We supply equipment to police and army bomb disposal teams, who must inspect, move or disable a suspect device without sending a person to it. We need a remote-controlled tracked bomb disposal robot with a manipulator arm, at about 50 a year; it is a premium product, in which reliability counts for more than price.

1. It passes a 700 mm door as normally equipped, and a 470 mm vehicle aisle in its narrowest form.
2. With the arm held above it, it turns on the spot in a corridor 1.1 m wide. Its running gear is never longer than 1.8 m, so that it can stand on a landing.
3. It climbs 40° stairs and drives at 7 km/h on roads.
4. The arm handles 5 kg at 1.6 m from its shoulder, ahead, astern and to both sides.
5. It grips objects up to 100 mm thick, and up to 2 m above the floor. It can push the hand straight forward by 250 mm while the vehicle stands still.
6. Travelling height is at most 1.2 m. Mass with its tool is at most 110 kg, so that four people can lift it.
7. It carries our 3 kg disruptor, which has a cylindrical holding length of 46 mm diameter, and can put it down and pick it up. The tool's electrical line stays isolated until the operator has taken two deliberate steps.
8. The operator sees ahead, astern and at the hand. After an emergency stop or a lost link the motors lose power, no joint drops its load, and the pictures stay on.
9. It works for two hours of mixed duty. One person can renew its energy supply on site within five minutes.
10. It works in rain, mud and dust.

# The design

**1. What the numbers ask for**

The robot may weigh 110 kg; I aim for 80 kg plus the 3 kg tool. With 5 kg in the hand instead of the tool, 85 kg weighs 834 N. On a 40° stair, 536 N of that pulls downhill. At full reach the payload is 49 N on a long lever, so the arm decides the shoulder drive and the sideways stability.

**2. Long on stairs, short in corridors**

- Fixed tracks, 0.4 m wide over both, can be only √(1.1² − 0.4²) = 1.02 m long if they are to turn in the 1.1 m corridor. On stairs, so short a base tips sooner than a longer one.
- Four separately pivoted tracks ("flippers") solve this. Each is 506 mm from pivot to tip idler, on a 420 mm wheelbase. Laid flat, the end idlers are 1,432 mm apart and the robot is 1,602 mm long. Raised just past upright, the running gear turns in about 0.82 m.
- Tracks alone reach 6.4 km/h at the motors' 143 rpm. A 300 mm tyre on the same shaft gives 2π × 0.15 m × 143/60 = 2.25 m/s, or 8.1 km/h, and widens the stance.
- Long hubs set the tyres' middles 280 mm from the centre plane. At 256 mm, close beside the tracks, I estimate that 5 kg could go only 1,520 mm to the side. The missing 80 mm ask 80 mm × 196 N = 16 N m for arm and load, and the hand's roll brake with its longer housing up to 4 N m. The 24 mm give 24 mm × 834 N = 20 N m against tipping.
- The wheels come off by one hand screw each. The width falls from 666 to 418 mm over the shaft ends.

**3. Two motions on one axis**

The drive shaft runs inside the flipper's pivot tube, so wheel, sprocket and flipper share an axis.

- *Travel.* A 0.6 N m motor through 45:1 at 90% gives 24 N m. Four corners pull 4 × 24 / 0.1185 m = 810 N. The stair leaves 274 N of that for friction.
- *Shaft.* It is 20 mm, in 42CrMo4. With the robot on two wheels, 417 N × 118 mm / 540 mm³ = 91 MPa at the sprocket's keyways. Fatigue must still be worked out before release, with the notches of keyways and circlip groove, the drive torque and shocks.
- *Flipper.* A worm, backed by the motor's brake, holds position without power and gives 26:1 in one stage; spur gears would need at least two. The drive gives 0.27 N m × 66 × 0.75 × 26 × 0.48 = 167 N m. Standing up evenly asks 834/4 × 0.506 = 105 N m. With the arm out ahead I estimate 156 N m, a thin margin to be tested. If the robot comes out at 95 kg, this grows to about 170 N m and needs the motor's short-time peak.
- *Overload.* The bronze worm wheel is squeezed between steel plates and slips near 230 N m, above the motor's 220 N m peak. A blow on a flipper then slips the clutch rather than breaking teeth. Greased friction scatters by more than this gap, so each clutch must be set to a measured slip torque.
- *Track.* A rubber loop on an aramid ply needs no link pins. Its inner rib runs in a groove round the sprocket, which holds it sideways in a skid turn. A die spring pushes the flipper's frame outward with 410 N to tension it.

**4. An arm that grows by 290 mm**

A fixed upper arm is stiffer and simpler. At the retracted length of 626 mm, the whole arm reaches 626 + 644 + 267 = 1,537 mm and misses 1.6 m. Fixed at 916 mm it reaches, but it stays 290 mm longer when folded, and a straight push needs several joints in step. A telescope gives 1,827 mm of reach, a 1,048 mm travelling height with the upper arm at 65°, and, with the upper arm level, a straight push from one motor.

The upper arm lies 88 mm beside the centre plane so that the forearm can fold past it. The inner tube is a 48 × 58 mm octagon with a 3 mm wall. At its screw holes, the shoulder's rated 280 N m gives 280,000 × 24 / 119,000 mm⁴ = 56 MPa in 6061-T6.

The price is a short overlap. At full extension the guide pads' centres are only 60 mm apart, so the payload alone presses them with 49 N × 1.38 m / 0.06 m = 1.1 kN, and the arm's own weight adds about as much. On the slanted pads a friction of 0.1 then takes 2 × 2.3 kN × √2 × 0.1 = 650 N. Their friction must be tested against the screw's 750 N; if it is higher, the overlap must grow.

**5. Torque along the arm**

| Axis | Needed | Rated |
|---|---|---|
| Turret | about 40 N m on a 10° side slope | 150 N m |
| Shoulder | 90 N m payload + 137 N m for an estimated 15.3 kg arm | 280 N m |
| Elbow | 45 N m payload + forearm | 130 N m |
| Forearm roll | 13 N m payload + hand, with the hand bent square | 27 N m |
| Wrist | 13 N m payload + hand | 31 N m |
| Hand roll | 10 N m for 5 kg held 200 mm off axis | 10 N m |

All six use hollow strain-wave reducers with crossed roller bearings. They give high ratios in short housings and let the cables through the middle. At 15°/s the shoulder delivers 280 × 0.26 = 73 W from a 150 W motor. Turret and shoulder share reducer size, motor, belt and pulleys. The two roll axes have frameless motors directly on the reducer, as a belt would not fit inside the arm. Both have a spring brake, as 5 kg off the hand's axis could drive a bare reducer backwards. The hand's brake makes it 16 mm longer; the load asks 10 N m / 100 = 0.1 N m of the brake's 0.2 N m.

The gripper's worm turns two wheels, and parallelogram links keep the jaws parallel up to 120 mm. If both cranks share 20 N m, each jaw presses with at least 10 / 0.06 = 167 N. Rubber with a friction of 0.5 then holds 167 N against the payload's 49 N.

**6. Power, pictures and the tool line**

- Two 25.2 V, 20 Ah packs hold 1,008 Wh. Their feet slide under the heads of studs as they plug into a dock behind the turret, and lock screws hold their pins.
- The stop button and a lost link both open the power relays. Radio and cameras are fed by a separate branch, ahead of these relays.
- Each tool output is to stay shorted and cut off on both poles until an arming relay and its own relay are worked.
- Arm wires run in plastic sleeves that turn with each joint's slow side. A coiled cord spans the telescope, and a slip ring lets the hand turn endlessly.
- The disruptor sits in a clamp with flared grooves, which lead the jaws in when it is picked up.

**7. Making 50 a year**

- *Housings, hull and battery cases:* milled 6061, the round ones turned. Castings would need many tools for few pieces. Pockets are open to a cutter, with rounded corners.
- *Flipper arms, frames and sprockets:* milled 7075, hard anodised.
- *Drive shafts, pivot tubes and the flippers' worms:* turned 42CrMo4.
- *Arm tubes:* extruded, sawn and drilled; loose spigots and picked shims take up their scatter.
- *Flat lids, deck and belly plate:* laser-cut 5052.
- *Nose and tail:* printed PA12, painted.
- *Tracks:* moulded rubber, 200 a year.
- *Slides and sleeves:* acetal.
- *Bought:* sixteen motors with their drives, reducers, bearings, worm wheels, belts, tyres, cells, cameras and radios.

**8. Assembly and service**

1. Build the four gear cases and pivot cartridges on the bench.
2. Fit nose and tail, lower the cases into the hull, slide the cartridges in from outside, then screw in the worms.
3. Close the belly, which carries the boards and radio.
4. Dowel and bolt on the turret with its shoulder housing, fit the shoulder's drive and the arm's root, lay the hull's wiring through the open top, then fit the deck and dock.
5. Fit flippers, sprockets, tracks and wheels. Each track goes on while the outer idler discs are off.
6. Wire telescope, forearm and hand on the bench, mount them in that order, and join their plugs before the lids close.
7. Slide in the batteries and zero the encoders.

In service the upper battery comes off before the lower one. Forearm and hand part at plug pairs.

**9. Check against the brief**

| Need | Verdict |
|---|---|
| 700 / 470 mm passages | met: 666 / 418 mm |
| Turn in 1.1 m; length 1.8 m | met: 0.97 m on tyres; 1,602 mm |
| 40° stairs | to be tested: at 95 kg the slope alone takes 599 N of the rated 810 N, so with the tracks' friction the motors may need their short-time peak; grip and balance too |
| 7 km/h | met: 8.1 km/h on tyres |
| 5 kg at 1.6 m ahead and astern | met: 1,827 mm, with flippers down, for 90 + 137 = 227 of the shoulder's 280 N m |
| The same to both sides | to be tested on tyres: by the sum in section 2 the limit is 1,520 + 80 = 1,600 mm from the shoulder, which a tipping test at the finished mass must confirm, as a lighter robot tips sooner and would need ballast. Missed on bare tracks: I estimate a limit of 1,120 mm. Both are less on a slope, and the controller enforces them; question to the buyer: is 1,120 mm enough in the narrowest form? |
| 100 mm grip; 2 m height; 250 mm push | grip and height met: 120 mm and 2.2 m; push to be tested: 290 mm of travel with the upper arm level, against the pads' friction |
| Height 1.2 m; mass 110 kg | height met: 1,048 mm; mass to be tested: 83 kg planned, but the pieces as drawn may reach 95 kg, and heavier drives would add to that |
| Disruptor and isolated line | isolation not shown: the relay circuit and the operator's two controls aren't in the model, and must be laid out so that no single fault makes the line live; putting the tool down and picking it up missed while the sight's lead is plugged into the gripper, and to be tested with the lead unplugged by hand beforehand. Before release, contacts between gripper and clamp must replace the plug, joining and parting with the grip, with the tool's side shorted while apart, and sealed from each other so that neither wet nor a skewed grip can put the sight's 12 V on the tool's line |
| Views; pictures after a stop | views met; nose and tail cameras share one channel, so the operator switches between them. Pictures after a stop open: their branch stays on, but its loads take 23 W of the converter's 12 V × 2 A = 24 W, so it needs a larger converter |
| No joint drops its load | to be tested on the telescope, which only its screw holds, and whose motor needs a brake if it creeps; the others have brakes or worm gearing. That the motors lose power is planned (section 6), but welded relay contacts must still be provided for |
| Two hours | to be tested: 1,008 Wh allows 504 W on average |
| Five-minute battery change | to be tested |
| Rain, mud, dust | to be tested; gaskets, seals and felts are fitted |
| Price | not costed |

The largest risk is in the bought drives. The gearmotor spaces are shorter than catalogue stacks with brake, encoder and drive. The reducer seats suit bare gear sets, and housed catalogue units won't enter them. I accept special units for a slim arm; if suppliers can't make them, the housings and the mass must grow. The left and right travel motors almost touch, so longer ones widen the hull, for which the aisle leaves (470 − 418)/2 = 26 mm a side; beyond that the travel drive needs another layout. The door leaves only (700 − 666)/2 = 17 mm a side, so a wider hull also needs shorter wheel hubs. These changes are not in the model yet: sealed contacts with shorting instead of the sight's plug, the tool line's relay circuit and controls, provision against welded power relays, a larger 12 V converter, and housings and a hull enlarged for catalogue drives, in case the special ones can't be made.

design.py (build123d, millimetres) builds the pieces and their assembly, and ends with product, the parts list, where each made piece names the folder of its shop programs. Part 1 of 5:

FILE: design.py
"""Tracked bomb disposal robot: four tracked flippers with removable wheels, and a seven-axis telescopic arm. It faces -x."""

import math
from collections import defaultdict, namedtuple
from contextlib import contextmanager

from build123d import *


# ---------------------------------------------------------------- fits and threads
BREAK, LEAD_IN = -0.5, -1  # a negative corner size is a chamfer, a positive one a radius
SLIP, RUN, PRESS = 0.04, 0.1, 0.08  # on the diameter, taken on the shaft
SNUG, SPIGOT_PLAY = 0.01, 0.15  # tightness of bearing seats and dowel holes; play a side in a raw tube
DOWEL_PLAY, FLOATING, RELIEF = 0.05, 0.02, 0.3  # play of a dowel's free end and of a bearing ring that slides in; gap at a face that must not bear
REAMING_STOCK, REAMER_ROOM = 0.2, 1.2  # on the diameter, and under the reamer's end
LID, DOWEL = 2.5, (4, 10)
# Screws are class 10.9, set with threadlocker; bare lids, flanges and screws through a wall are bedded in non-setting sealant
PITCH = {2.5: 0.45, 3: 0.5, 4: 0.7, 5: 0.8, 6: 1, 8: 1.25, 10: 1.5, 12: 1.75}
CLEARANCE = {2.5: 2.9, 3: 3.4, 4: 4.5, 5: 5.5, 6: 6.6, 8: 9, 10: 11}
HEAD = {2.5: 4.5, 3: 5.5, 4: 7, 5: 8.5, 6: 10, 8: 13}  # ISO 4762
WASHER = (6.4, 12, 1.6)  # ISO 7089
CIRCLIPS = {15: (14.3, 1), 20: (19, 1.2), 22: (21, 1.2), 28: (26.6, 1.5)}  # DIN 471: groove, thickness
SUNK_HEAD = 2.24  # ISO 10642, in thread diameters

# ---------------------------------------------------------------- hull (heights from the floor)
AXLE_X, AXLE_Z = 210, 150
HULL_X, HULL_Y, HULL_WALL, HULL_BOTTOM, HULL_TOP = 282, 125, 8, 92, 227
HULL_BAYS, BAY_WALL = ((-90, 54), (0, 94), (90, 54)), 4  # middle and length of the thinned wall fields
HULL_WINDOW = (170, 100)  # in each end wall
VENT_AT = (55, -HULL_Y, 116)
GASKET, RUBBER_SHEET, SOFT_SHEET = 1, 1.2, 1.5  # fitted; rubber of 40 Shore A, and foam or felt, as cut
BELLY, DECK = 3, 3
BELLY_Z, DECK_Z, DECK_FRONT = HULL_BOTTOM - GASKET - BELLY, HULL_TOP + GASKET, -105
RIM_SCREWS_X, NOSE_SCREWS_Y, TAIL_SCREWS_Y = (55, 125, 200, 270), 90, 55
BELLY_SCREWS_Y = 30  # a second pair at the nose keeps the thin plate down on its gasket
PEDESTAL_SCREWS_X, PEDESTAL_DOWEL_X = (-162, -235), -144
FAIRING = ((0, 92), (30, 92), (70, 135), (70, 192), (40, 227), (0, 227))
FAIRING_WALL, FAIRING_CORNER, FAIRING_SCREWS_Y, FAIRING_SCREWS_Z, CAMERA_Z = 3, 22, 100, (103, 216), 164
STANDOFF, FAIRING_SEAT, STOP_Y = 12, 8, 50
POWER_BOARD, POWER_BOARD_AT, CONTROL_BOARD, CONTROL_BOARD_AT = (130, 200), (0, 0), (60, 80), (102, -62)
BOARD, BOARD_MARGIN, FUSE_PEGS = 1.6, 5, ((3, -12), (3, 12))
RADIO, RADIO_AT, TRANSMITTER = (56, 76, 22), (104, 62), (24, 70, 30)
WHIP_AT, WHIP_TOP, WHIP_FOOT = (252, 116.5), 630, 72
TIE_MOUNT, TIE_SADDLE, SHORT_POST, LONG_POST = 4, 8, 16, 24

# ---------------------------------------------------------------- corner drive (stations from the centre plane outward)
TRAVEL_MOTOR_D, TRAVEL_MOTOR_L, TRAVEL_MOTOR_PCD = 96, 54, 72
CASE_BACK, CASE_BLOCK, CASE_FLOOR, CASE_FACE = 56, 66, 68, HULL_Y - HULL_WALL
CASE_BORE, CASE_R, CASE_X, CASE_SCREWS = 88, 48, 49, (43, 29)
WORM_MODULE, WORM_D, WORM_LENGTH, WORM_TEETH, WORM_WHEEL_WIDTH, WORM_WHEEL_D = 3, 30, 44, 26, 22, 87
WORM_Y, WORM_Z, WORM_BORE, WORM_SEAT, WORM_END, WORM_SHIM = (WORM_D + WORM_MODULE * WORM_TEETH) / 2, 95, 38, 37, 68, 0.5
WORM_CAP, WORM_CAP_T, WORM_CAP_SCREWS, TANG, TANG_LENGTH = 42, 5, 17, 8, 12
FLIPPER_MOTOR_D, FLIPPER_MOTOR_L, WORM_SEAL, TUBE_FLATS_END = 40, 105, (12, 22, 5), 110
TUBE_START, TUBE_D, TUBE_FLATS, TUBE_SEAT, TUBE_FLANGE, TUBE_FLANGE_D, TUBE_PILOT_D = 61, 40, 37, 114, 135, 80, 50
RING_NUT_D, RING_NUT_L, CLUTCH_D, CLUTCH_T, CLUTCH_RECESS, SENSOR_Z = 58, 9, 70, 3, 2, 73  # nut DIN 981 KM8
DISC_SPRING_T, DISC_SPRING_H = 5, 5.3  # presses with 33 kN: the clutch slips at 230 N m, above the motor's peak
DISC_SPRING_AT = WORM_Z - WORM_WHEEL_WIDTH / 2 + CLUTCH_RECESS - CLUTCH_T - DISC_SPRING_H
CAP_START, CAP_FLANGE, CAP_END, CAP_D = 112, 131, 134, 115
ARM_IN, TUBE_END, ARM_OUT, ARM_PCD = 141, 156, 159, 66
SHAFT_START, SHAFT_END, SHAFT_D, SHAFT_HEXAGON, CIRCLIP_GROOVE = 38, 209, 20, 14, (19, 142.7, 144)  # groove DIN 471
SPROCKET_GROOVE = (19, 178, 179.3)  # DIN 471
SPROCKET_KEY, WHEEL_KEY, KEYWAY_TOP = (6, 16, 170), (6, 25, 194.5), SHAFT_D / 2 + 2.8  # DIN 6885 B (two) and A: width, length, middle

# ---------------------------------------------------------------- flipper (x from the pivot to the tip idler, z across)
FLIPPER_ANGLE, TRACK_Y = 9, 170
TIP, ROLLER, IDLER_R, SPROCKET_R = (506, 0), (166, -88), 65, 116
SPROCKET_T, SPROCKET_WEB, SPROCKET_HUB_D, SPROCKET_TEETH, SPOKES = 16, 7, 42, 24, 12
TRACK_WIDTH, TRACK_BAND, CLEATS, CLEAT_H, LUG_H, LUG_WIDTH = 60, 5, 52, 15, 9, 18
GUIDE_RIB, GUIDE_GROOVE = (5.5, 2, 6), (6, 7)  # foot, crest and height inside the track; width and depth round the sprocket
FRAME_T, FRAME_WEB, TONGUE, TONGUE_END, BUMPER_AT = 22, 4, 20, 168, (257, 0)
ARM_HEIGHT, ARM_BLOCK, ARM_END, SPRING_SEAT, SPRING_D, SPRING_LENGTH = 42, 124, 222, 150, 16, 60
SPRING_PIN = (8, 55)  # the frame's stop: the spring presses with 410 N at 21% of its length, and with 540 N at 28%
PLATE_SCREWS_X, PLATE_SCREWS_Y = (180, 198, 216), 15.5
RAIL_WIDTH, RAIL_H, RAIL_GROOVE = 36, 24, 10.5
UPPER_RAIL, UPPER_RAIL_SCREWS = (80, 449), (239, 255, 441)
LOWER_RAIL, LOWER_RAIL_SCREWS = (54, 297), (75, 175.5, 276)
IDLER_HOLES, IDLER_HOLE_D, IDLER_HOLE_PCD, IDLER_TYRE, IDLER_RIM, IDLER_RECESS = 6, 32, 80, 3, (15, 29), 23

# ---------------------------------------------------------------- wheel
WHEEL_Y, TYRE_R, TYRE_WIDTH, TYRE_LUGS = 280, 150, 100, 11
TYRE_BEAD_D, VALVE_AT, VALVE_D, HUB_NECK_D, HUB_BORE = 97.5, -40, 5.5, SPROCKET_HUB_D, 26
DRAW_BOLT, DRAW_M, DRAW_THREAD, LOCK_WASHER = 120, 8, 16, (10.5, 16, 1)
RIM_D, RIM_FLANGE_D, RIM_HALF, RIM_WEB, RIM_PCD, HUB_D, HUB_END, HUB_CAP = 100, 115, 36, 3, 74, 32, 308, 8  # rim for a 4.00-4 tyre

# ---------------------------------------------------------------- batteries
BATTERY_FRONT, BATTERY, BATTERY_WALL, BATTERY_BOSS, STUD_H = -40, (340, 220, 79), 2.5, 4, 5
BATTERY_Z = (DECK_Z + DECK + STUD_H, DECK_Z + DECK + 2 * STUD_H + BATTERY[2])
STUDS_X, STUDS_Y, STUD_D = (122, 312), 88, 20
STUD_NECK, STUD_HEAD, CLAW, CLAW_SCREWS = 11, (2.8, 4.8), (-11, 24, 13), ((17, 7), (17, -7))
STRAP_SCREWS, STRAP_GAP, PACK_SHIM, HANDLE_SPACER, BATTERY_PIN_D = (66, 42), 32, 1.5, (4.3, 8, 2), 9.5
PACK_SCREWS, KEEPER_SCREWS = ((55, 14), (55, 27), (93, 14), (93, 27)), ((150, 12), (164, 12))  # along, up
BATTERY_PIN_Y, BATTERY_PIN_Z, BATTERY_PLUG_Z, HANDLE_SCREWS = 96, 18, 19, ((6, 20), (6, 56))
DOCK_X, DOCK_Y, DOCK_H, DOCK_SCREWS_Y, DOCK_HOLE = (-104, -70), 110, 129, (84, 104), (-86, 45)
MAIN_SWITCH_AT, LOCK_GROOVE, HANDLE_T = (30, 108), (8, 35, 41), 3

# ---------------------------------------------------------------- turret
TURRET_X, PEDESTAL_R, PEDESTAL_FLANGE, PEDESTAL_TOP = -227, 92, 5, 283
TURRET_RING_T, TURRET_RING_PCD, TURRET_FACE, TURRET_HUB_D, TURRET_HUB_T = 6, 170, 290, 156, 7
NECK_FOOT_D, NECK_D, NECK_PCD, NECK_SCREWS, NECK_WEB, NECK_HOLE_Y = 136, 96, 124, 24, 7, -33
NECK_DOWELS = ((34, 0), (-34, 0))

# ---------------------------------------------------------------- arm (each link: x along it from its joint, z = the product's y)
SHOULDER_X, SHOULDER_Z, UPPER_ARM, FOREARM = -287, 435, 795, 644
SHOULDER_ANGLE, ELBOW_ANGLE, WRIST_ANGLE = 65, -125.5, 56.5
HEAD_R, HEAD_Y, HEAD_BACK, HEAD_TOP, HEAD_WALL, COVER_DEPTH, COVER_EDGE = 62, 48, -181, 93, 6, 42, 5
HEAD_OUTLINE = ((0, 0, HEAD_R), (-22, 69, -9), (-58, HEAD_TOP - 15, 15), (HEAD_BACK + 15, HEAD_TOP - 15, 15), (HEAD_BACK + 15, 15 - HEAD_R, 15))
COVER_SCREWS = ((59, 0), (0, 59), (-62, 90), (-113, 90), (-164, 90), (-178, 15), (-164, -59), (-82, -59), (0, -59))
HEAD_LID_SCREWS = ((-72, 89), (-160, 89), (-177, 15), (-160, -58), (-102, -58), (-66, 20))
HEAD_LID_FRONT, HEAD_LID_SEAT = -61, HEAD_Y - LID  # the lid lies flush, as the telescope swings past it
SHOE_D, SHOE_H, SHOE_SCREWS, HEAD_SHOE_X, HAND_SHOE_X = 52, 11, 14, -112, 68
MAST_AT, MAST_TOP = (-198, 18, -36), 778
SHOULDER_FACE, ROOT_R, ROOT_TOP, ROOT_OUT, ROOT_WALL, UPPER_Y = 52, 50, 89, 122, 8, 88
INNER_TUBE, SLEEVE, FORE_TUBE, TUBE_WALL = (48, 58, 13), (64, 74, 14), (52, 58, 7), 3  # deep, wide, corner
INNER_TUBE_END, SLEEVE_START, SLEEVE_END, SPIGOT, WIPER_T = 503, 262, 688, 30, 4
ROOT_SPIGOT = 64
SOCKET_STATION, SOCKET_SCREWS = SLEEVE_END - 18, 13
PAD, PAD_SCREWS, CARRIER_LENGTH, NUT_STRIP = (60, 16, 7), (9, 31), 40, (36, 12, 4)
PAD_SHIM, WIPER_SCREWS = 0.5, 2.75  # the middle shim of the set; the wiper's screws from a pad's back
SCREW_OFFSET, CORD_OFFSET, LEAD_SCREW_END, LEAD = 11, -15, 335, 4  # Tr 16 x 4
CORD_ENDS, CORD_D, CORD_TURNS, CORD_PLUG_L = (ROOT_TOP + SPIGOT + 3, SLEEVE_END - 12), 21, 50, 36
ELBOW_R, ELBOW_FACE, YOKE_LENGTH, YOKE_OUT, YOKE_WALL, YOKE_BULKHEAD = 46, 46, 137, 129, 7, -83
GEARCASE_IN, GEARCASE_LENGTH, GEARCASE_NOSE, GEARCASE_NOSE_D, GEARCASE_FLOOR = -38, 132, 166, 75, -10
GEARCASE_OUTLINE = ((0, 0, ELBOW_R), (GEARCASE_LENGTH - 13, -26, 13), (GEARCASE_LENGTH - 13, 26, 13))
GEARCASE_SCREWS = ((-43, 0), (0, 43), (0, -43), (119, 36), (119, -36))
ELBOW_COVER_T, BULGE_H, BULGE = 8, 14, ((30, 0, 31), (104, -23, 8), (104, 23, 8))
ROLL_FACE, ROLL_COLLAR_D, ROLL_COLLAR_END, ROLL_FLANGE_D, ROLL_FLANGE_L, ROLL_SCREWS_X = 170, 69, 210, 62, 24, 155
FORE_TUBE_END, KNUCKLE_R, KNUCKLE_OUT, SIDE_CASE_IN, SIDE_CASE_OUT, SIDE_LID = 440, 31, 48, -38, -62, 4
WRIST_FACE, HAND_BACK, HAND_FRONT, HAND_H, HAND_Y, HAND_NOSE, HAND_NOSE_D = 2, -56, 112, 76, 36, 128, 50
HAND_LID_SCREWS, HAND_NOSE_SCREWS = ((-52, 0), (-25, 34), (-25, -34), (22, 34), (22, -34), (94, 22), (94, -22)), (32, 29)
HAND_SIDE_SCREWS, SADDLES_X = ((58, 12), (36, 27)), (335, 385)

# ---------------------------------------------------------------- arm drives
Reducer = namedtuple("Reducer", "d length pcd screws m out_d out_pcd out_screws out_m shaft_d shaft_end sleeve_d sleeve_bore sleeve_length collar_d pilot_d dowels")
SIZE_32 = Reducer(112, 50, 100, 12, 5, 86, 68, 8, 8, 28, 74, 20, 12, 80, 36, 50, 1)
SIZE_25 = Reducer(85, 42, 76, 12, 4, 66, 50, 8, 6, 22, 71, 16, 13, 73, 32, 40, 1)
SIZE_17 = Reducer(62, 30, 55, 6, 3, 47, 36, 6, 4, 15, 55, 11, 9, 56, 24, 29, 1)
SIZE_14 = Reducer(55, 26, 48, 6, 3, 40, 32, 12, 3, 15, 48, 11, 9, 67, 24, 27, 0)
ROLL_SIZE, SLEEVE_COLLAR, WRIST_PILOT_D = SIZE_17._replace(sleeve_length=91), 2, 44
REDUCER_SUNK = 8  # counterbores of the case screws
Motor = namedtuple("Motor", "d length pcd m shaft")
FLAT_MOTOR, ELBOW_MOTOR, WRIST_MOTOR = Motor(76, 55, 50, 4, 17), Motor(48, 50, 38, 3, 15), Motor(36, 62, 36, 3, 15)
MOTOR_SHAFT_D, ROLL_MOTOR_D, SLIP_RING_D, SLIP_RING_L, TELESCOPE_MOTOR_L, TELESCOPE_SCREWS = 8, 40, 28, 11, 76, 14
FOREARM_STACK, HAND_STACK, ROTOR_HUB_D = (30, 16, 14), (22, 16, 4), 19  # lengths of stator, brake, and encoder with drive; of stator, brake and encoder
FOREARM_MOTOR_L, ROLL_MOTOR_L = sum(FOREARM_STACK), sum(HAND_STACK)
FOREARM_MOTOR_DEPTH, ROLL_MOTOR_DEPTH = FOREARM_MOTOR_L + RELIEF, ROLL_MOTOR_L + RELIEF  # of their bores: each reducer bears on its housing alone
HAND_SERVO, HAND_SERVO_X = (11, 28, 34), -42.5
BELT_SLOT, SHAFT_FLAT, PULLEY_RECESS = 1.6, 0.8, 3.5
BELT_PITCH, BELT_WIDTH, BELT_BACK, BELT_CORD, PULLEY_WIDTH, PULLEY_FLANGE = 5, 9, 1.7, 0.57, 11, 1  # HTD 5M
MOTOR_TEETH, JOINT_TEETH, WRIST_TEETH = 16, 40, 28
FLAT_CENTRES, ELBOW_CENTRES, WRIST_CENTRES = 105.8, 70, 157.2  # belts 355, 285 and 425
KNUCKLE_X = FOREARM - WRIST_CENTRES
BULKHEAD, BRACKET_LEGS, BRACKET_T, BRACKET_SCREWS = 12, 14, 4, 46

# ---------------------------------------------------------------- gripper (x from a point GRIP_X ahead of the wrist axis, z up)
GRIP_X = HAND_STACK[1]  # room for the brake of the hand's roll motor
GRIP_FACE, GRIP_BACK, GRIP_ROOM, GRIP_FRONT, GRIP_HALF, GRIP_GAP, GRIP_PLATE = 98, 114, 122, 192, 52, 12.1, 5
GRIP_MODULE, GRIP_WORM_D, GRIP_WORM_LENGTH, GRIP_TEETH, GRIP_WHEEL_WIDTH, GRIP_WHEEL_D = 1.5, 18, 18, 20, 12, 34
CRANK_AT, LINK_OFFSET, LINK, LINK_WIDTH, LINK_T, LINK_PIN, DRIVE_PIN_AT = (168, 24), (-7, 20), 60, 12, 6, 5, 8.5
JAW_FACE, JAW_LENGTH, JAW_H, JAW_PAD, JAW_OPENING = 11.5, 61, 25, 3, 120
GRIP_MOTOR_X, PALM_X, THRUST_BUSH = (106, 138, 154), (180, 192), (6, 14, 6)
THRUST_RING = (10.1, 16, 4.8)  # bears the worm on the motor's block when the jaws spread
GRIP_PLATE_SCREWS = ((124, 26), (124, -26), (144, 40), (144, -40))
NOSE_SEAL, TOOL_SOCKET_AT = (40, 47, 4), (134, -32)

# ---------------------------------------------------------------- tool (envelope only)
TOOL_X, TOOL_TILT, CLAMP, CLAMP_GRIP, TOOL_SEAT_D = 251, 29, (56, 74, 60), 64, 46
GROOVE_PLAY, GROOVE_FLARE = 0.5, 3.5

# ---------------------------------------------------------------- standard parts
BEARINGS = {"3200": (10, 30, 14), "6001": (12, 28, 8), "6004": (20, 42, 12), "7201": (12, 32, 10),
            "6803": (17, 26, 5), "6807": (35, 47, 7), "6909": (45, 68, 12)}  # bore, outside, width
BEARING_SEATS = {name: (bore + SNUG, outside - SNUG, width) for name, (bore, outside, width) in BEARINGS.items()}
CASE_SEAT = (BEARINGS["6807"][1] + FLOATING, BEARINGS["6807"][2] + RELIEF)  # the pivot tube's inner bearing floats in the gear case
WORM_JOURNALS = (BEARINGS["7201"][0] - FLOATING, BEARING_SEATS["7201"][0])  # bonded at the blind end, pressed at the motor's


# ================================================================ places, sketches and features
def sin(degrees):
    return math.sin(math.radians(degrees))


def cos(degrees):
    return math.cos(math.radians(degrees))


def facing(point, way, x_way=None):
    """A place at point whose z points along way. Screws and their holes face out of the work."""
    return Location(Plane(origin=point, x_dir=x_way, z_dir=way))


def spots(points, z, way=1):
    return [facing((x, y, z), (0, 0, way), (1, 0, 0)) for x, y in points]


def along_x(x, y=0, z=0, way=1):
    return facing((x, y, z), (way, 0, 0), (0, 1, 0))


def along_y(x, y, z, way=1):
    return facing((x, y, z), (0, way, 0), (1, 0, 0))


def bolt_circle(d, count, start=0, at=(0, 0)):
    return [(at[0] + d / 2 * cos(start + 360 * k / count), at[1] + d / 2 * sin(start + 360 * k / count)) for k in range(count)]


def corners(x, y, at=(0, 0)):
    return [(at[0] + i * x, at[1] + j * y) for i, j in ((1, 1), (-1, 1), (-1, -1), (1, -1))]


def sunk(places, depth):
    return [place * Pos(0, 0, -depth) for place in places]


def behind(places, thickness):
    """The same holes as seen from the far side of a wall."""
    return [place * Pos(0, 0, -thickness) * Rot(180, 0, 0) for place in places]


def on(frame, places):
    return [frame * place for place in places]


def mirrored(points):
    """An outline from its half at +y."""
    return [*points, *[(p[0], -p[1], *p[2:]) for p in reversed(points) if p[1]]]


def outline(points):
    """A face through corners (x, y) or (x, y, corner size)."""
    ends = []
    for before, here, after in zip([points[-1], *points], points, [*points[1:], points[0]]):
        corner, size = Vector(*here[:2]), here[2] if len(here) > 2 else 0
        back, ahead = (Vector(*before[:2]) - corner).normalized(), (Vector(*after[:2]) - corner).normalized()
        half = back.get_angle(ahead) / 2
        cut = size * cos(half) / sin(half) if size > 0 else -size
        middle = corner + (back + ahead).normalized() * (size / sin(half) - size) if size > 0 else None
        ends.append((corner + back * cut, middle, corner + ahead * cut))
    edges = []
    for (start, middle, end), (following, _, _) in zip(ends, [*ends[1:], ends[0]]):
        if middle is not None:
            edges.append(Edge.make_three_point_arc(start, middle, end))
        elif (end - start).length > 1e-6:
            edges.append(Edge.make_line(start, end))
        if (following - end).length > 1e-6:
            edges.append(Edge.make_line(end, following))
    face = Face(Wire(edges))
    return face if face.normal_at().Z > 0 else -face


def tangent_angle(a, b):
    """Direction of the outward normal of the straight that runs anticlockwise from circle a to circle b, each (x, y, r)."""
    return math.degrees(math.atan2(b[1] - a[1], b[0] - a[0]) - math.acos((a[2] - b[2]) / math.dist(a[:2], b[:2])))


def wrap(circles, grow=0):
    """The face that a belt round these circles encloses, anticlockwise; a negative radius lies outside it."""
    circles = [(x, y, r + grow) for x, y, r in circles]
    following = [*circles[1:], circles[0]]
    leave = [tangent_angle(a, b) for a, b in zip(circles, following)]

    def point(circle, angle):
        return Vector(circle[0] + circle[2] * cos(angle), circle[1] + circle[2] * sin(angle))

    edges = []
    for here, ahead, arrive, depart in zip(circles, following, [leave[-1], *leave], leave):
        swept = (depart - arrive) % 360 - (360 if here[2] < 0 else 0)
        edges.append(Edge.make_three_point_arc(point(here, arrive), point(here, arrive + swept / 2), point(here, depart)))
        edges.append(Edge.make_line(point(here, depart), point(ahead, depart)))
    return Face(Wire(edges))


def disc(d, at=(0, 0)):
    return Face(Wire.make_circle(d / 2, Plane(origin=(*at, 0))))


def field(x0, x1, y0, y1, corner=0):
    return outline([(x0, y0, corner), (x1, y0, corner), (x1, y1, corner), (x0, y1, corner)])


def panel(length, width, corner=0, at=(0, 0)):
    return field(at[0] - length / 2, at[0] + length / 2, at[1] - width / 2, at[1] + width / 2, corner)


def two_flats(d, across):
    return (disc(d) - [panel(d, d, at=(0, side * (across + d) / 2)) for side in (1, -1)]).face()


def hexagon(across):
    return outline(bolt_circle(across / cos(30), 6))


def octagon_points(section, inset=0):
    """Corners of an arm tube's section, inset by a wall."""
    x, y = section[0] / 2 - inset, section[1] / 2 - inset
    corner = section[2] - inset * (2 - math.sqrt(2))
    return mirrored([(x, y - corner), (x - corner, y), (corner - x, y), (-x, y - corner)])


def octagon(section, inset=0, radius=0):
    return outline([(*point, radius) for point in octagon_points(section, inset)])


def pad(sketch, z0, z1, at=Location(), mode=Mode.ADD):
    """Extrudes a sketch, or a list of them, from z0 to z1 of the place at."""
    faces = [at * Pos(0, 0, z0) * face for face in (sketch if isinstance(sketch, list) else [sketch])]
    extrude(faces, z1 - z0, dir=Plane(at).z_dir, mode=mode)


def pocket(sketch, z0, z1, at=Location()):
    pad(sketch, z0, z1, at, Mode.SUBTRACT)


def turn(profile, at=Location(), mode=Mode.ADD):
    """Revolves corners (diameter, z) or (diameter, z, corner size) about z of the place at."""
    section = outline([(p[0] / 2, *p[1:]) for p in profile])
    revolve(at * Plane.XZ.location * section, Axis(at), mode=mode)


def hole(places, d, depth, how="drill", blind=False, sink=0):
    """Holes that are drilled, reamed, tapped or flat-bottomed; sink is the diameter of a 90 degree countersink."""
    steps = [(sink / 2, 0), (d / 2, (d - sink) / 2)] if sink else [(d / 2, 0)]
    steps.append((d / 2, -depth))
    if how == "tap" and blind:
        steps += [((d - PITCH[d]) / 2, -depth), ((d - PITCH[d]) / 2, -depth - 2 * PITCH[d])]
    if how == "ream" and blind:
        steps += [((d - REAMING_STOCK) / 2, -depth), ((d - REAMING_STOCK) / 2, -depth - REAMER_ROOM)]
    drill_point = steps[-1][0] * sin(20) / cos(20) if how == "ream" and blind else 0
    tool = Solid.revolve(Plane.XZ * outline([(0, 0), *steps, (0, steps[-1][1] - drill_point)]), 360, Axis.Z)
    add([place * tool for place in places], mode=Mode.SUBTRACT)


def tap(places, m, depth, blind=True):
    hole(places, m, depth, "tap", blind)


def clear(places, m, depth):
    hole(places, CLEARANCE[m], depth)


def countersink(places, m, depth):
    hole(places, CLEARANCE[m], depth, sink=SUNK_HEAD * m)


def counterbore(places, m, depth, head_depth):
    hole(places, HEAD[m] + 0.5, head_depth, "flat", True)
    clear(places, m, depth)


def ease(at, edge, size, spigot=False):
    """A 45 degree lead-in round a pocket's mouth or a spigot's end; edge(grow) gives its outline."""
    cone = Solid.make_loft([Pos(0, 0, -size) * edge(0).outer_wire(), edge(-size if spigot else size).outer_wire()], ruled=True)
    add(at * (Solid.extrude(edge(size), (0, 0, -size)) - cone if spigot else cone), mode=Mode.SUBTRACT)


def ease_bores(places, d, size=0.5):
    for place in places:
        ease(place, lambda grow: disc(d + 2 * grow), size)


def ease_spigot(at, section):
    ease(at, lambda grow: octagon(section, TUBE_WALL + SPIGOT_PLAY - grow), 1, spigot=True)


def rim_at(part, z):
    """The outer edges of the largest flat face at height z."""
    faces = part.faces().filter_by(Plane.XY).filter_by_position(Axis.Z, z - 0.01, z + 0.01)
    return faces.sort_by(SortBy.AREA)[-1].outer_wire().edges()


def worm_groove(module):
    """Width at the root and depth of a 20 degree worm's groove."""
    return module * (math.pi / 2 + 0.06 - 2.5 * sin(20) / cos(20)), 2.25 * module


def worm_thread(module, pitch_d, length):
    """Cuts one right-hand start, whose groove crosses +x at z = 0."""
    lead, (root_width, depth) = math.pi * module, worm_groove(module)
    root, over = pitch_d / 2 + module - depth, depth + 0.3
    mouth = root_width / 2 + over * sin(20) / cos(20)
    section = Plane.XZ * outline(mirrored([(root + over, mouth), (root, root_width / 2)]))
    one_turn = Solid.sweep(section, Wire([Edge.make_helix(lead, lead, pitch_d / 2)]), is_frenet=True)
    turns = math.ceil(length / 2 / lead + 0.5)
    for k in range(-turns, turns):
        add(Pos(0, 0, k * lead) * one_turn, mode=Mode.SUBTRACT, clean=False)


def worm_wheel_teeth(module, teeth, worm_d, width, outside_d):
    """A throated wheel about z = 0 with a tooth on +x. Each gap is what the right-hand worm sweeps as it rolls by, so the flanks touch along lines."""
    pitch_r, hob_r, top = module * teeth / 2, worm_d / 2 + 1.25 * module, outside_d / 2 + 0.5
    centres = pitch_r + worm_d / 2

    def flank(r, z, root, side):
        def swept(x, sense):
            thread = (math.pi / 4 + 0.05 + side * math.atan2(z, centres - x) / 2) * module - (math.hypot(centres - x, z) - worm_d / 2) * sin(20) / cos(20)
            along = sense * math.sqrt(max(r * r - x * x, 0))
            return math.atan2(along, x) + (thread - along) / pitch_r

        angle = side * max(swept(root + (r - root) * k / 60, sense) for k in range(61) for sense in (1, -1))
        return Vector(r * math.cos(angle), r * math.sin(angle), z)

    def gap(z):
        root = centres - math.sqrt(hob_r ** 2 - z ** 2)
        left, right = ([flank(root + (top - root) * (k / 6) ** 1.7, z, root, side) for k in range(7)] for side in (-1, 1))
        flanks = [Edge.make_spline(points, parameters=list(range(7))) for points in (left, right[::-1])]
        return Wire([flanks[0], Edge.make_line(left[-1], right[-1]), flanks[1], Edge.make_line(right[0], left[0])])

    pad(disc(outside_d), -width / 2, width / 2)
    Torus(centres, worm_d / 2 - module, mode=Mode.SUBTRACT)
    one_gap = Solid.make_loft([gap((width + 0.4) * k / 8) for k in range(-4, 5)])
    add([Rot(0, 0, 360 * (k + 0.5) / teeth) * one_gap for k in range(teeth)], mode=Mode.SUBTRACT)


def pulley_d(teeth):
    return teeth * BELT_PITCH / math.pi - 2 * BELT_CORD


# ---------------------------------------------------------------- frames and hole patterns that pieces share
HEAD_FRAME = facing((SHOULDER_X, 0, SHOULDER_Z), (0, 1, 0), (-1, 0, 0))
UPPER_FRAME = HEAD_FRAME * Rot(0, 0, SHOULDER_ANGLE)
YOKE_FRAME = UPPER_FRAME * Pos(UPPER_ARM, 0, 0)
FORE_FRAME = YOKE_FRAME * Rot(0, 0, ELBOW_ANGLE)
HAND_FRAME = FORE_FRAME * Pos(FOREARM, 0, 0) * Rot(0, 0, WRIST_ANGLE)
GRIP_FRAME = HAND_FRAME * Pos(GRIP_X, 0, 0) * Rot(-90, 0, 0)
TOOL_FRAME = GRIP_FRAME * Pos(TOOL_X, 0, 0) * Rot(0, -TOOL_TILT, 0)
NECK_X = SHOULDER_X - TURRET_X  # the turret axis in the shoulder housing

RIM_X, RIM_Y = HULL_X - HULL_WALL / 2, HULL_Y - HULL_WALL / 2
RIM_POINTS = [p for x in RIM_SCREWS_X for p in corners(x, RIM_Y)] + mirrored([(-RIM_X, NOSE_SCREWS_Y), (RIM_X, TAIL_SCREWS_Y), (RIM_X, 0)])
BELLY_POINTS = RIM_POINTS + mirrored([(-RIM_X, BELLY_SCREWS_Y)])
DECK_POINTS = [p for p in RIM_POINTS if p[0] > DECK_FRONT]
PEDESTAL_POINTS = [p for p in RIM_POINTS if p[0] < DECK_FRONT] + mirrored([(x, RIM_Y) for x in PEDESTAL_SCREWS_X])
PEDESTAL_DOWELS = mirrored([(PEDESTAL_DOWEL_X, RIM_Y)])
NECK_POINTS = bolt_circle(NECK_PCD, 10, -126)[:8]  # all lie over the inside of the hull
STUD_POINTS = mirrored([(x, STUDS_Y) for x in STUDS_X])
FAIRING_HOLES = [along_x(0, side * FAIRING_SCREWS_Y, z, -1) for side in (1, -1) for z in FAIRING_SCREWS_Z]
STOP_SEAT = facing((Vector(FAIRING[3][0], STOP_Y, FAIRING[3][1]) + Vector(FAIRING[4][0], STOP_Y, FAIRING[4][1])) / 2,
                   (FAIRING[4][1] - FAIRING[3][1], 0, FAIRING[3][0] - FAIRING[4][0]), (0, 1, 0))  # the middle of the tail's upper slope
HULL_ENDS = (Rot(0, 0, 180) * Pos(HULL_X, 0, 0), Pos(HULL_X, 0, 0))
CORNERS = {"front left": (-1, -1), "front right": (-1, 1), "rear left": (1, -1), "rear right": (1, 1)}
WORM_CAP_HOLES = spots(corners(WORM_CAP_SCREWS, WORM_CAP_SCREWS), 0)
DOCK_POINTS = [(sum(DOCK_X) / 2 + dx, side * y) for dx, y in zip((-10, 10), DOCK_SCREWS_Y) for side in (1, -1)]
WHIP_POINTS, WHIP_BOSS = [(0, -14), (0, 12 - WHIP_FOOT)], Pos(0, -WHIP_FOOT)
NECK_POST, ELBOW_POST, CASE_POSTS, CAMERA_HOLE = (-59, -34), (40, 0), [(KNUCKLE_X + along, 0) for along in (24, 116)], (GRIP_ROOM + 11, 16)
RADIO_POINTS = corners(RADIO[0] / 2 - 6, RADIO[1] / 2 + 4)

TRACK_WHEELS = ((0, 0, SPROCKET_R), (*ROLLER, IDLER_R), (*TIP, IDLER_R))
TRACK_START = tangent_angle(TRACK_WHEELS[2], TRACK_WHEELS[0])  # where the upper run meets the sprocket
UPPER_RUN = Rot(0, 0, TRACK_START - 90) * Pos(0, SPROCKET_R, 0)  # x along the run, y outward
LOWER_RUN = Pos(*TIP, 0) * Rot(0, 0, tangent_angle(TRACK_WHEELS[1], TRACK_WHEELS[2]) - 90) * Pos(0, IDLER_R, 0)

CRANK_ANGLE = math.degrees(math.asin((CLAMP_GRIP / 2 + JAW_FACE - CRANK_AT[1]) / LINK))
IDLE_AT = (CRANK_AT[0] + LINK_OFFSET[0], CRANK_AT[1] + LINK_OFFSET[1])
GRIP_PIVOTS = [(x, side * y) for x, y in (CRANK_AT, IDLE_AT) for side in (1, -1)]
GRIP_MOTOR_POINTS = [(sum(GRIP_MOTOR_X[1:]) / 2, side * 7) for side in (1, -1)]
PALM_POINTS = [(PALM_X[1] - 3, side * 7.5) for side in (1, -1)]
GRIP_NECK_POINTS = corners(SIZE_14.out_pcd / 2 * cos(30), SIZE_14.out_pcd / 2 * sin(30))
TOOL_SOCKET = along_y(*TOOL_SOCKET_AT, 0, -1)
SHOE_HOLES = spots([(SHOE_SCREWS, 0), (-SHOE_SCREWS, 0)], 0)


def corner_frame(fore, side):
    """z outward along an axle, y up."""
    return facing((fore * AXLE_X, 0, AXLE_Z), (0, side, 0), (-side, 0, 0))


def board_points(size, at=(0, 0)):
    points = corners(size[0] / 2 - BOARD_MARGIN, size[1] / 2 - BOARD_MARGIN, at)
    return points + ([(x, at[1]) for x, _ in points[:2]] if size[1] > 150 else [])


def case_points(size):
    return bolt_circle(size.pcd, size.screws, 180 / size.screws)


def output_points(size):
    return bolt_circle(size.out_pcd, size.out_screws)


def dowel_points(size):
    return bolt_circle(size.out_pcd, size.dowels, 180 / size.out_screws)


def motor_points(motor, at=(0, 0), count=4):
    """The wrist's motor has two ears beside its pulley; the others are screwed by their faces."""
    return bolt_circle(motor.pcd, 2, 90, at) if motor is WRIST_MOTOR else bolt_circle(motor.pcd, count, 45, at)


def side_of(circles, k, along, z=0):
    """A place on the straight that follows circle k of a wrapped outline, facing out."""
    a, b = circles[k], circles[(k + 1) % len(circles)]
    return Pos(a[0], a[1], z) * Rot(0, 0, tangent_angle(a, b)) * along_x(a[2], along)


def diagonals(section, stations, inset=0):
    """Places on the four corner faces of an arm tube that lies along z; their x runs along the tube."""
    points = octagon_points(section, inset)
    middles = [((a[0] + b[0]) / 2, (a[1] + b[1]) / 2) for a, b in zip(points[::2], points[1::2])]
    return [facing((x, y, z), (math.copysign(1, x), math.copysign(1, y), 0), (0, 0, 1)) for z in stations for x, y in middles]


def tube_screws(section, stations, apart, inset=0):
    """Places on the front and back face of an arm tube that lies along z."""
    return [along_x(side * (section[0] / 2 - inset), y, z, side) for z in stations for side in (1, -1) for y in (apart, -apart)]


# ================================================================ hull
def make_hull():
    inner_x, inner_y = HULL_X - HULL_WALL, HULL_Y - HULL_WALL
    with BuildPart() as hull:
        pad(panel(2 * HULL_X, 2 * HULL_Y), HULL_BOTTOM, HULL_TOP)
        pocket(panel(2 * inner_x, 2 * inner_y, 12), HULL_BOTTOM, HULL_TOP)
        pocket([panel(length, 2 * (HULL_Y - BAY_WALL), 12, (x, 0)) for x, length in HULL_BAYS], HULL_BOTTOM, HULL_TOP)
        pocket(panel(*HULL_WINDOW, 14), -HULL_X, HULL_X, along_x(0, 0, (HULL_BOTTOM + HULL_TOP) / 2))
        for corner in CORNERS.values():
            pocket(disc(CASE_BORE), CASE_FACE, HULL_Y, corner_frame(*corner))
            ease_bores([corner_frame(*corner) * Pos(0, 0, HULL_Y)], CASE_BORE)
            clear(on(corner_frame(*corner), spots(corners(*CASE_SCREWS), HULL_Y)), 6, HULL_WALL)
        for end in HULL_ENDS:
            tap(on(end, behind(FAIRING_HOLES, 0)), 4, HULL_WALL, blind=False)
        tap(spots(DECK_POINTS + PEDESTAL_POINTS, HULL_TOP) + spots(BELLY_POINTS, HULL_BOTTOM, -1), 4, 12)
        hole(spots(PEDESTAL_DOWELS, HULL_TOP), DOWEL[0] - SNUG, DOWEL[1] / 2, "ream", True)
        tap([along_y(*VENT_AT, -1)], 8, HULL_WALL, blind=False)
    return hull.part


def make_hull_gasket():
    with BuildPart() as gasket:
        pad(panel(2 * HULL_X, 2 * HULL_Y), 0, RUBBER_SHEET)
        pocket(panel(2 * (HULL_X - HULL_WALL), 2 * (HULL_Y - HULL_WALL), 12), 0, RUBBER_SHEET)
        clear(spots(BELLY_POINTS, RUBBER_SHEET), 4, RUBBER_SHEET)
    return gasket.part


def make_deck_gasket():
    with BuildPart() as gasket:
        pad(field(DECK_FRONT, HULL_X, -HULL_Y, HULL_Y), 0, RUBBER_SHEET)
        pocket(panel(2 * (HULL_X - HULL_WALL), 2 * (HULL_Y - HULL_WALL), 12), 0, RUBBER_SHEET)
        clear(spots(DECK_POINTS, RUBBER_SHEET), 4, RUBBER_SHEET)
    return gasket.part


def make_fairing_gasket():
    with BuildPart() as gasket:
        pad(field(-HULL_Y, HULL_Y, HULL_BOTTOM, HULL_TOP), 0, SOFT_SHEET)
        pocket(field(5 - HULL_Y, HULL_Y - 5, HULL_BOTTOM + 5, HULL_TOP - 5, 3), 0, SOFT_SHEET)
    return gasket.part


def make_seam_strip():
    """Closes the joint between pedestal and deck."""
    with BuildPart() as strip:
        pad(field(-HULL_Y, HULL_Y, 0, PEDESTAL_FLANGE), 0, SOFT_SHEET)
    return strip.part


def make_belly_plate():
    with BuildPart() as plate:
        pad(panel(2 * HULL_X, 2 * HULL_Y, 2), 0, BELLY)
        clear(spots(BELLY_POINTS, BELLY), 4, BELLY)
        standoffs = board_points(POWER_BOARD, POWER_BOARD_AT) + board_points(CONTROL_BOARD, CONTROL_BOARD_AT)
        hole(spots(standoffs, BELLY), 4.2, BELLY, "ream")
        tap(on(Pos(*RADIO_AT), spots(RADIO_POINTS, BELLY)), 3, BELLY, blind=False)
    return plate.part


def make_deck():
    with BuildPart() as deck:
        pad(field(DECK_FRONT + GASKET, HULL_X, -HULL_Y, HULL_Y, 1), 0, DECK)
        clear(spots(DECK_POINTS, DECK), 4, DECK)
        clear(spots(DOCK_POINTS, DECK), 5, DECK)
        pocket([panel(22, 44, 8, DOCK_HOLE), WHIP_BOSS * disc(10.5, WHIP_AT)], 0, DECK)  # cable ways
        tap(on(Pos(*WHIP_AT), spots(WHIP_POINTS, DECK)), 3, DECK, blind=False)
        tap(on(Pos(BATTERY_FRONT, 0), spots(STUD_POINTS, DECK)), 4, DECK, blind=False)
    return deck.part


def hull_end(buttons=()):
    """Nose or tail of the hull, with a driving camera; it is screwed on from outside."""
    reach, wall, side_view = max(x for x, _ in FAIRING), FAIRING_WALL, Plane.XZ.location
    with BuildPart() as room:
        inside = ((0, 95), (28.5, 95), (reach - wall, 136), (reach - wall, 191), (38.5, 224), (0, 224))
        pad(outline(inside), wall - HULL_Y, HULL_Y - wall, side_view)
        pad(outline(mirrored([(reach - wall, HULL_Y - wall, 1.5 - FAIRING_CORNER), (0, HULL_Y - wall)])), 0, HULL_TOP, mode=Mode.INTERSECT)
        for place in FAIRING_HOLES:
            pocket(panel(13, 18), -reach, 0, place)
    with BuildPart() as fairing:
        pad(outline([(x, z, 4 if x else 0) for x, z in FAIRING]), -HULL_Y, HULL_Y, side_view)
        pad(outline(mirrored([(reach, HULL_Y, -FAIRING_CORNER), (0, HULL_Y)])), 0, HULL_TOP, mode=Mode.INTERSECT)
        add(room.part, mode=Mode.SUBTRACT)
        for place in FAIRING_HOLES:
            pad(disc(10), 0, GASKET, place)  # stops the gasket's squeeze
        counterbore(behind(FAIRING_HOLES, reach), 4, reach + GASKET, reach - FAIRING_SEAT)
        hole([along_x(reach, 0, CAMERA_Z)], 24.5, wall)
        for place in buttons:
            hole([place], 22.5, wall + 0.5)  # 22 mm stop button
            pocket(disc(31), -wall - 1, -2.5, place)
    return fairing.part


def make_fairing():
    return hull_end()


def make_tail_fairing():
    """The stop button stands between the tracks, where no flipper covers it."""
    return hull_end([STOP_SEAT])


def circuit_board(size, pegs=()):
    with BuildPart() as board:
        pad(panel(*size), 0, BOARD)
        hole(spots(board_points(size), BOARD), 3.2, BOARD)
        for peg in pegs:
            hole(spots([peg], BOARD), 2.4, BOARD)
    return board.part


def make_power_board():
    return circuit_board(POWER_BOARD, FUSE_PEGS)


def make_control_board():
    return circuit_board(CONTROL_BOARD)


# ================================================================ corner drive
def make_gear_case():
    top, (seat_d, seat_depth) = WORM_Y + WORM_CAP / 2, CASE_SEAT
    with BuildPart() as case:
        pad(outline([(CASE_X, top), (-CASE_X, top), (-CASE_X, -CASE_X, 22), (CASE_X, -CASE_X, 22)]), CASE_BLOCK, CASE_FACE)
        pocket(field(-CASE_X, CASE_X, CASE_X, top), CASE_BLOCK, WORM_Z - WORM_CAP / 2)
        pad(disc(2 * CASE_R), CASE_BACK, CASE_BLOCK)
        pocket(disc(CASE_BORE), CASE_FLOOR, CASE_FACE)
        pocket(disc(seat_d), CASE_FLOOR - seat_depth, CASE_FLOOR)
        pocket(disc(seat_d - 4), CASE_BACK, CASE_FLOOR)
        pocket(disc(WORM_BORE), -CASE_X, CASE_X, along_x(0, WORM_Y, WORM_Z))
        ease_bores([Pos(0, 0, CASE_FACE)], CASE_BORE)
        ease_bores([Pos(0, 0, CASE_FLOOR)], seat_d)
        counterbore(spots(bolt_circle(TRAVEL_MOTOR_PCD, 6), CASE_FLOOR), 5, CASE_FLOOR - CASE_BACK, 6)
        tap(spots(corners(*CASE_SCREWS), CASE_FACE), 6, 13)
        for side in (1, -1):
            tap(on(along_x(side * CASE_X, WORM_Y, WORM_Z, side), WORM_CAP_HOLES), 4, 11.5)
            tap([along_x(side * CASE_X, 0, SENSOR_Z, side)], 8, 6, blind=False)  # angle sensor or breather
    return case.part


def make_worm():
    tip_d, (far_d, near_d), far_end = WORM_D + 2 * WORM_MODULE, WORM_JOURNALS, -WORM_SEAT - BEARINGS["7201"][2]
    with BuildPart() as worm:
        turn([(0, far_end), (far_d, far_end, BREAK), (far_d, -WORM_SEAT), (17, -WORM_SEAT),
              (17, -WORM_LENGTH / 2, 2), (tip_d, -WORM_LENGTH / 2), (tip_d, WORM_LENGTH / 2), (17, WORM_LENGTH / 2, 2),
              (17, WORM_SEAT), (near_d, WORM_SEAT), (near_d, WORM_END, BREAK), (0, WORM_END)])
        pocket([panel(14, 4, at=(0, side * (TANG / 2 + 2))) for side in (1, -1)], WORM_END - TANG_LENGTH, WORM_END)
        worm_thread(WORM_MODULE, WORM_D, WORM_LENGTH)
    return worm.part


def worm_cap(middle, seat_d, shim):
    depth, seat_width = CASE_X - WORM_SEAT, BEARINGS["7201"][2]
    with BuildPart() as cap:
        turn([(seat_d, -depth, BREAK), (WORM_BORE - SLIP, -depth, BREAK), (WORM_BORE - SLIP, 0), (56, 0), (56, WORM_CAP_T),
              *middle, (26, seat_width + shim - depth), (seat_d, seat_width + shim - depth)])
        pad(panel(WORM_CAP, WORM_CAP), -depth, WORM_CAP_T, mode=Mode.INTERSECT)
        clear(sunk(WORM_CAP_HOLES, -WORM_CAP_T), 4, WORM_CAP_T)
    return cap.part


def make_worm_cap():
    """Slides over the bearing at the motor's end, and has a shaft seal: the case is filled with semi-fluid gear grease."""
    return worm_cap([(WORM_SEAL[1], WORM_CAP_T, BREAK), (WORM_SEAL[1], 0), (26, 0)], BEARINGS["7201"][1] + FLOATING, 0)


def make_worm_end_cap():
    """Blind; the shim on its shoulder sets the worm's two bearings to 0.02 of end play."""
    return worm_cap([(0, WORM_CAP_T), (0, 2), (26, 2)], BEARING_SEATS["7201"][1], WORM_SHIM)


def make_worm_wheel():
    with BuildPart() as wheel:
        worm_wheel_teeth(WORM_MODULE, WORM_TEETH, WORM_D, WORM_WHEEL_WIDTH, WORM_WHEEL_D)
        pocket(disc(TUBE_D + RUN), -WORM_WHEEL_WIDTH / 2, WORM_WHEEL_WIDTH / 2)
        pocket(disc(CLUTCH_D + 1), -WORM_WHEEL_WIDTH / 2, CLUTCH_RECESS - WORM_WHEEL_WIDTH / 2)
    return wheel.part


def make_clutch_plate():
    with BuildPart() as plate:
        pad(disc(CLUTCH_D), 0, CLUTCH_T)
        pocket(two_flats(TUBE_D + 0.3, TUBE_FLATS + 0.2), 0, CLUTCH_T)
    return plate.part


def make_clutch_spacer():
    length = TUBE_SEAT - WORM_Z - WORM_WHEEL_WIDTH / 2 - CLUTCH_T
    with BuildPart() as spacer:
        turn([(TUBE_D + 0.3, 0, BREAK), (56, 0, BREAK), (56, length - 3), (51, length - 3), (51, length, BREAK), (TUBE_D + 0.3, length, BREAK)])
    return spacer.part

def make_pivot_tube():
    small, large, inner, outer = (BEARING_SEATS[name] for name in ("6807", "6909", "6803", "6004"))
    with BuildPart() as tube:
        turn([(inner[1], TUBE_START, BREAK), (small[0], TUBE_START, BREAK), (small[0], CASE_FLOOR), (TUBE_D, CASE_FLOOR, LEAD_IN),  # M40 x 1.5
              (TUBE_D, TUBE_SEAT + 0.5), (large[0], TUBE_SEAT + 0.5, BREAK), (large[0], TUBE_SEAT + large[2]),
              (TUBE_PILOT_D, TUBE_SEAT + large[2], BREAK), (TUBE_PILOT_D, TUBE_FLANGE), (TUBE_FLANGE_D, TUBE_FLANGE, BREAK),
              (TUBE_FLANGE_D, ARM_IN, BREAK), (TUBE_PILOT_D - SLIP, ARM_IN), (TUBE_PILOT_D - SLIP, TUBE_END, BREAK),
              (outer[1], TUBE_END, BREAK), (outer[1], TUBE_END - outer[2]), (38, TUBE_END - outer[2]), (38, TUBE_SEAT + 6), (31, TUBE_SEAT + 6),
              (31, CASE_FLOOR + 12), (23, CASE_FLOOR + 12), (23, TUBE_START + inner[2]), (inner[1], TUBE_START + inner[2])])
        pocket([panel(TUBE_D, 4, at=(0, side * (TUBE_FLATS / 2 + 2))) for side in (1, -1)], CASE_FLOOR, TUBE_FLATS_END)
        tap(spots(bolt_circle(ARM_PCD, 6), ARM_IN), 6, ARM_IN - TUBE_FLANGE, blind=False)
        hole(spots(bolt_circle(ARM_PCD, 2, 90), ARM_IN), 6 - SNUG, ARM_IN - TUBE_FLANGE, "ream")
    return tube.part


def make_pivot_cap():
    _, seat_d, seat_width = BEARING_SEATS["6909"]
    with BuildPart() as cap:
        turn([(seat_d, CAP_START, LEAD_IN), (CASE_BORE - SLIP, CAP_START, LEAD_IN), (CASE_BORE - SLIP, HULL_Y), (CAP_D, HULL_Y, BREAK),
              (CAP_D, CAP_FLANGE, LEAD_IN), (72, CAP_FLANGE), (72, CAP_END, BREAK), (62, CAP_END, BREAK),
              (62, TUBE_SEAT + seat_width), (seat_d, TUBE_SEAT + seat_width)])
        clear(spots(corners(*CASE_SCREWS), CAP_FLANGE), 6, CAP_FLANGE - HULL_Y)
    return cap.part


def key_place(key, side=1):
    """The floor of a keyway in the drive shaft."""
    width, _, middle = key
    return facing((side * (SHAFT_D / 2 - width / 2 - 0.5), 0, middle), (side, 0, 0), (0, 0, 1))


def make_drive_shaft():
    waist, collar, (groove_d, groove, seat) = BEARING_SEATS["6803"][0], TRACK_Y - SPROCKET_T / 2, CIRCLIP_GROOVE
    journal, end_d, (_, near, far) = BEARING_SEATS["6004"][0], SHAFT_D - SLIP, SPROCKET_GROOVE
    with BuildPart() as shaft:
        turn([(0, SHAFT_START), (waist, SHAFT_START, -2), (waist, groove - 3), (journal, groove - 3, LEAD_IN), (journal, groove), (groove_d, groove),
              (groove_d, seat), (journal, seat), (journal, TUBE_END), (26, TUBE_END), (26, collar), (end_d, collar),
              (end_d, near), (groove_d, near), (groove_d, far), (end_d, far), (end_d, SHAFT_END, LEAD_IN), (0, SHAFT_END)])
        pocket((disc(SHAFT_D) - hexagon(SHAFT_HEXAGON - SLIP)).face(), SHAFT_START, CASE_BACK + 1)
        for key, side, run_out in ((SPROCKET_KEY, 1, 1), (SPROCKET_KEY, -1, 1), (WHEEL_KEY, 1, 0)):
            pocket(panel(key[1] + run_out * key[0], key[0] - 2 * SNUG, key[0] / 2 - SNUG), 0, 2 * key[0], key_place(key, side))
        tap(spots([(0, 0)], SHAFT_END), DRAW_M, DRAW_THREAD)
    return shaft.part


# ================================================================ flipper
def plate_points():
    return [(x, side * PLATE_SCREWS_Y) for x in PLATE_SCREWS_X for side in (1, -1)]


def make_flipper_arm():
    half, face = ARM_HEIGHT / 2, TRACK_Y + FRAME_T / 2 + RUN
    with BuildPart() as arm:
        pad(wrap([(0, 0, 42), (ARM_BLOCK - 14, 0, half)]), ARM_IN, ARM_OUT)
        pad(field(ARM_BLOCK - 14, SPRING_SEAT - 6, -half, half), ARM_IN, ARM_OUT)
        pad(field(ARM_BLOCK, ARM_END, -half, half), ARM_OUT - 5, face)
        pocket(field(SPRING_SEAT, ARM_END + 10, -(TONGUE + RUN) / 2, (TONGUE + RUN) / 2, 3.5), ARM_OUT, face)
        pocket(outline(mirrored([(ARM_BLOCK - 8, 15, 7), (44, 29, 7)])), ARM_IN + 3, ARM_OUT)
        pocket(disc(TUBE_PILOT_D), ARM_IN, TUBE_END + RELIEF)  # only the tube's flange bears
        pocket(disc(38), TUBE_END, ARM_OUT)
        counterbore(spots(bolt_circle(ARM_PCD, 6), ARM_OUT), 6, ARM_OUT - ARM_IN, 8)
        hole(spots(bolt_circle(ARM_PCD, 2, 90), ARM_OUT), 6 + DOWEL_PLAY, ARM_OUT - ARM_IN, "ream")
        tap(spots(plate_points(), face), 4, 11)
    return arm.part


def rail_holes(stations, depth):
    return [along_y(x, -depth, 0) for x in stations]


def make_flipper_frame():
    def upper(along, depth, corner=0):
        return (*tuple((UPPER_RUN * Pos(along, -depth)).position)[:2], corner)

    def lower(along, depth, corner=0):
        return (*tuple((LOWER_RUN * Pos(along, -depth)).position)[:2], corner)

    half, beam, (_, seat_d, seat_width) = FRAME_T / 2, 50, BEARING_SEATS["6001"]
    with BuildPart() as frame:
        pad(outline([lower(373, RAIL_H, 20), lower(-22, RAIL_H, 20), lower(-22, 88, 20), upper(462, RAIL_H + 14, 8), upper(454, RAIL_H, 2),
                     upper(433, RAIL_H, 2), upper(433, RAIL_H + 18, 4), lower(26, 68, 7), lower(44, beam, 7), lower(154, beam, 8), (283, 4, 12),
                     upper(263, RAIL_H, 2), upper(231, RAIL_H, 2), (244, TONGUE / 2, 7), (TONGUE_END, TONGUE / 2, 1), (TONGUE_END, -TONGUE / 2, 1),
                     (236, -TONGUE / 2, 10), (258, -22, 10), lower(226, beam, 8), lower(322, beam, 7), lower(330, 87, 18), lower(373, 87, 20)]), -half, half)
        bosses = [lower(along + dx, RAIL_H + depth, 4.5) for along in reversed(LOWER_RAIL_SCREWS) for dx, depth in ((10, 4), (4, 12), (-4, 12), (-10, 4))]
        web = outline([*bosses, lower(40, RAIL_H + 4, 7), lower(40, beam - 4, 7), lower(156, beam - 4, 12), (282, -2, 7), (266, -24, 7),
                       lower(220, beam - 4, 12), lower(322, beam - 4, 7), lower(322, RAIL_H + 4, 7)])
        pocket(web, FRAME_WEB / 2, half)
        pocket(web, -half, -FRAME_WEB / 2)
        pocket([wrap([(260, 28, 5), (257, 40, 5)])], -half, half)
        for centre in (TIP, ROLLER):
            pocket(disc(seat_d - 4, centre), -half, half)
            pocket(disc(seat_d, centre), half - seat_width, half)
            pocket(disc(seat_d, centre), -half, seat_width - half)
        ease_bores(spots((TIP, ROLLER), half) + spots((TIP, ROLLER), -half, -1), seat_d)
        tap(spots([BUMPER_AT], half), 6, FRAME_T, blind=False)
        tap(on(UPPER_RUN, rail_holes(UPPER_RAIL_SCREWS, RAIL_H)) + on(LOWER_RUN, rail_holes(LOWER_RAIL_SCREWS, RAIL_H)), 4, 8)
        hole([along_x(TONGUE_END, way=-1)], SPRING_D + 0.5, SPRING_SEAT + SPRING_LENGTH - TONGUE_END, "flat", True)  # spring seat
    return frame.part


def make_tension_plate():
    with BuildPart() as plate:
        pad(field(PLATE_SCREWS_X[0] - 6, ARM_END, -ARM_HEIGHT / 2, ARM_HEIGHT / 2, 4), 0, LID)
        clear(spots(plate_points(), LID), 4, LID)
    return plate.part


def make_bumper():
    with BuildPart() as bumper:
        turn([(0, 0), (30, 0), (30, 12, -2), (0, 12)])
        hole(spots([(0, 0)], 12), 13, 8, "flat", True)
        clear(spots([(0, 0)], 12), 6, 12)
    return bumper.part


def slide_rail(ends, stations):
    with BuildPart() as rail:
        pad(field(*ends, -RAIL_H, 0), -RAIL_WIDTH / 2, RAIL_WIDTH / 2)
        pocket(field(*ends, -RAIL_GROOVE, 0), -LUG_WIDTH / 2 - 1, LUG_WIDTH / 2 + 1)
        bays = [(a + 8, b - 8) for a, b in zip((ends[0], *stations), (*stations, ends[1])) if b - a > 40]
        pocket([field(*bay, 3 - RAIL_WIDTH / 2, RAIL_WIDTH / 2 - 3, 7) for bay in bays], -RAIL_H, -RAIL_GROOVE - 3, along_y(0, 0, 0))
        countersink(rail_holes(stations, RAIL_GROOVE), 4, RAIL_H - RAIL_GROOVE)
    return rail.part


def make_upper_rail():
    return slide_rail(UPPER_RAIL, UPPER_RAIL_SCREWS)


def make_lower_rail():
    return slide_rail(LOWER_RAIL, LOWER_RAIL_SCREWS)
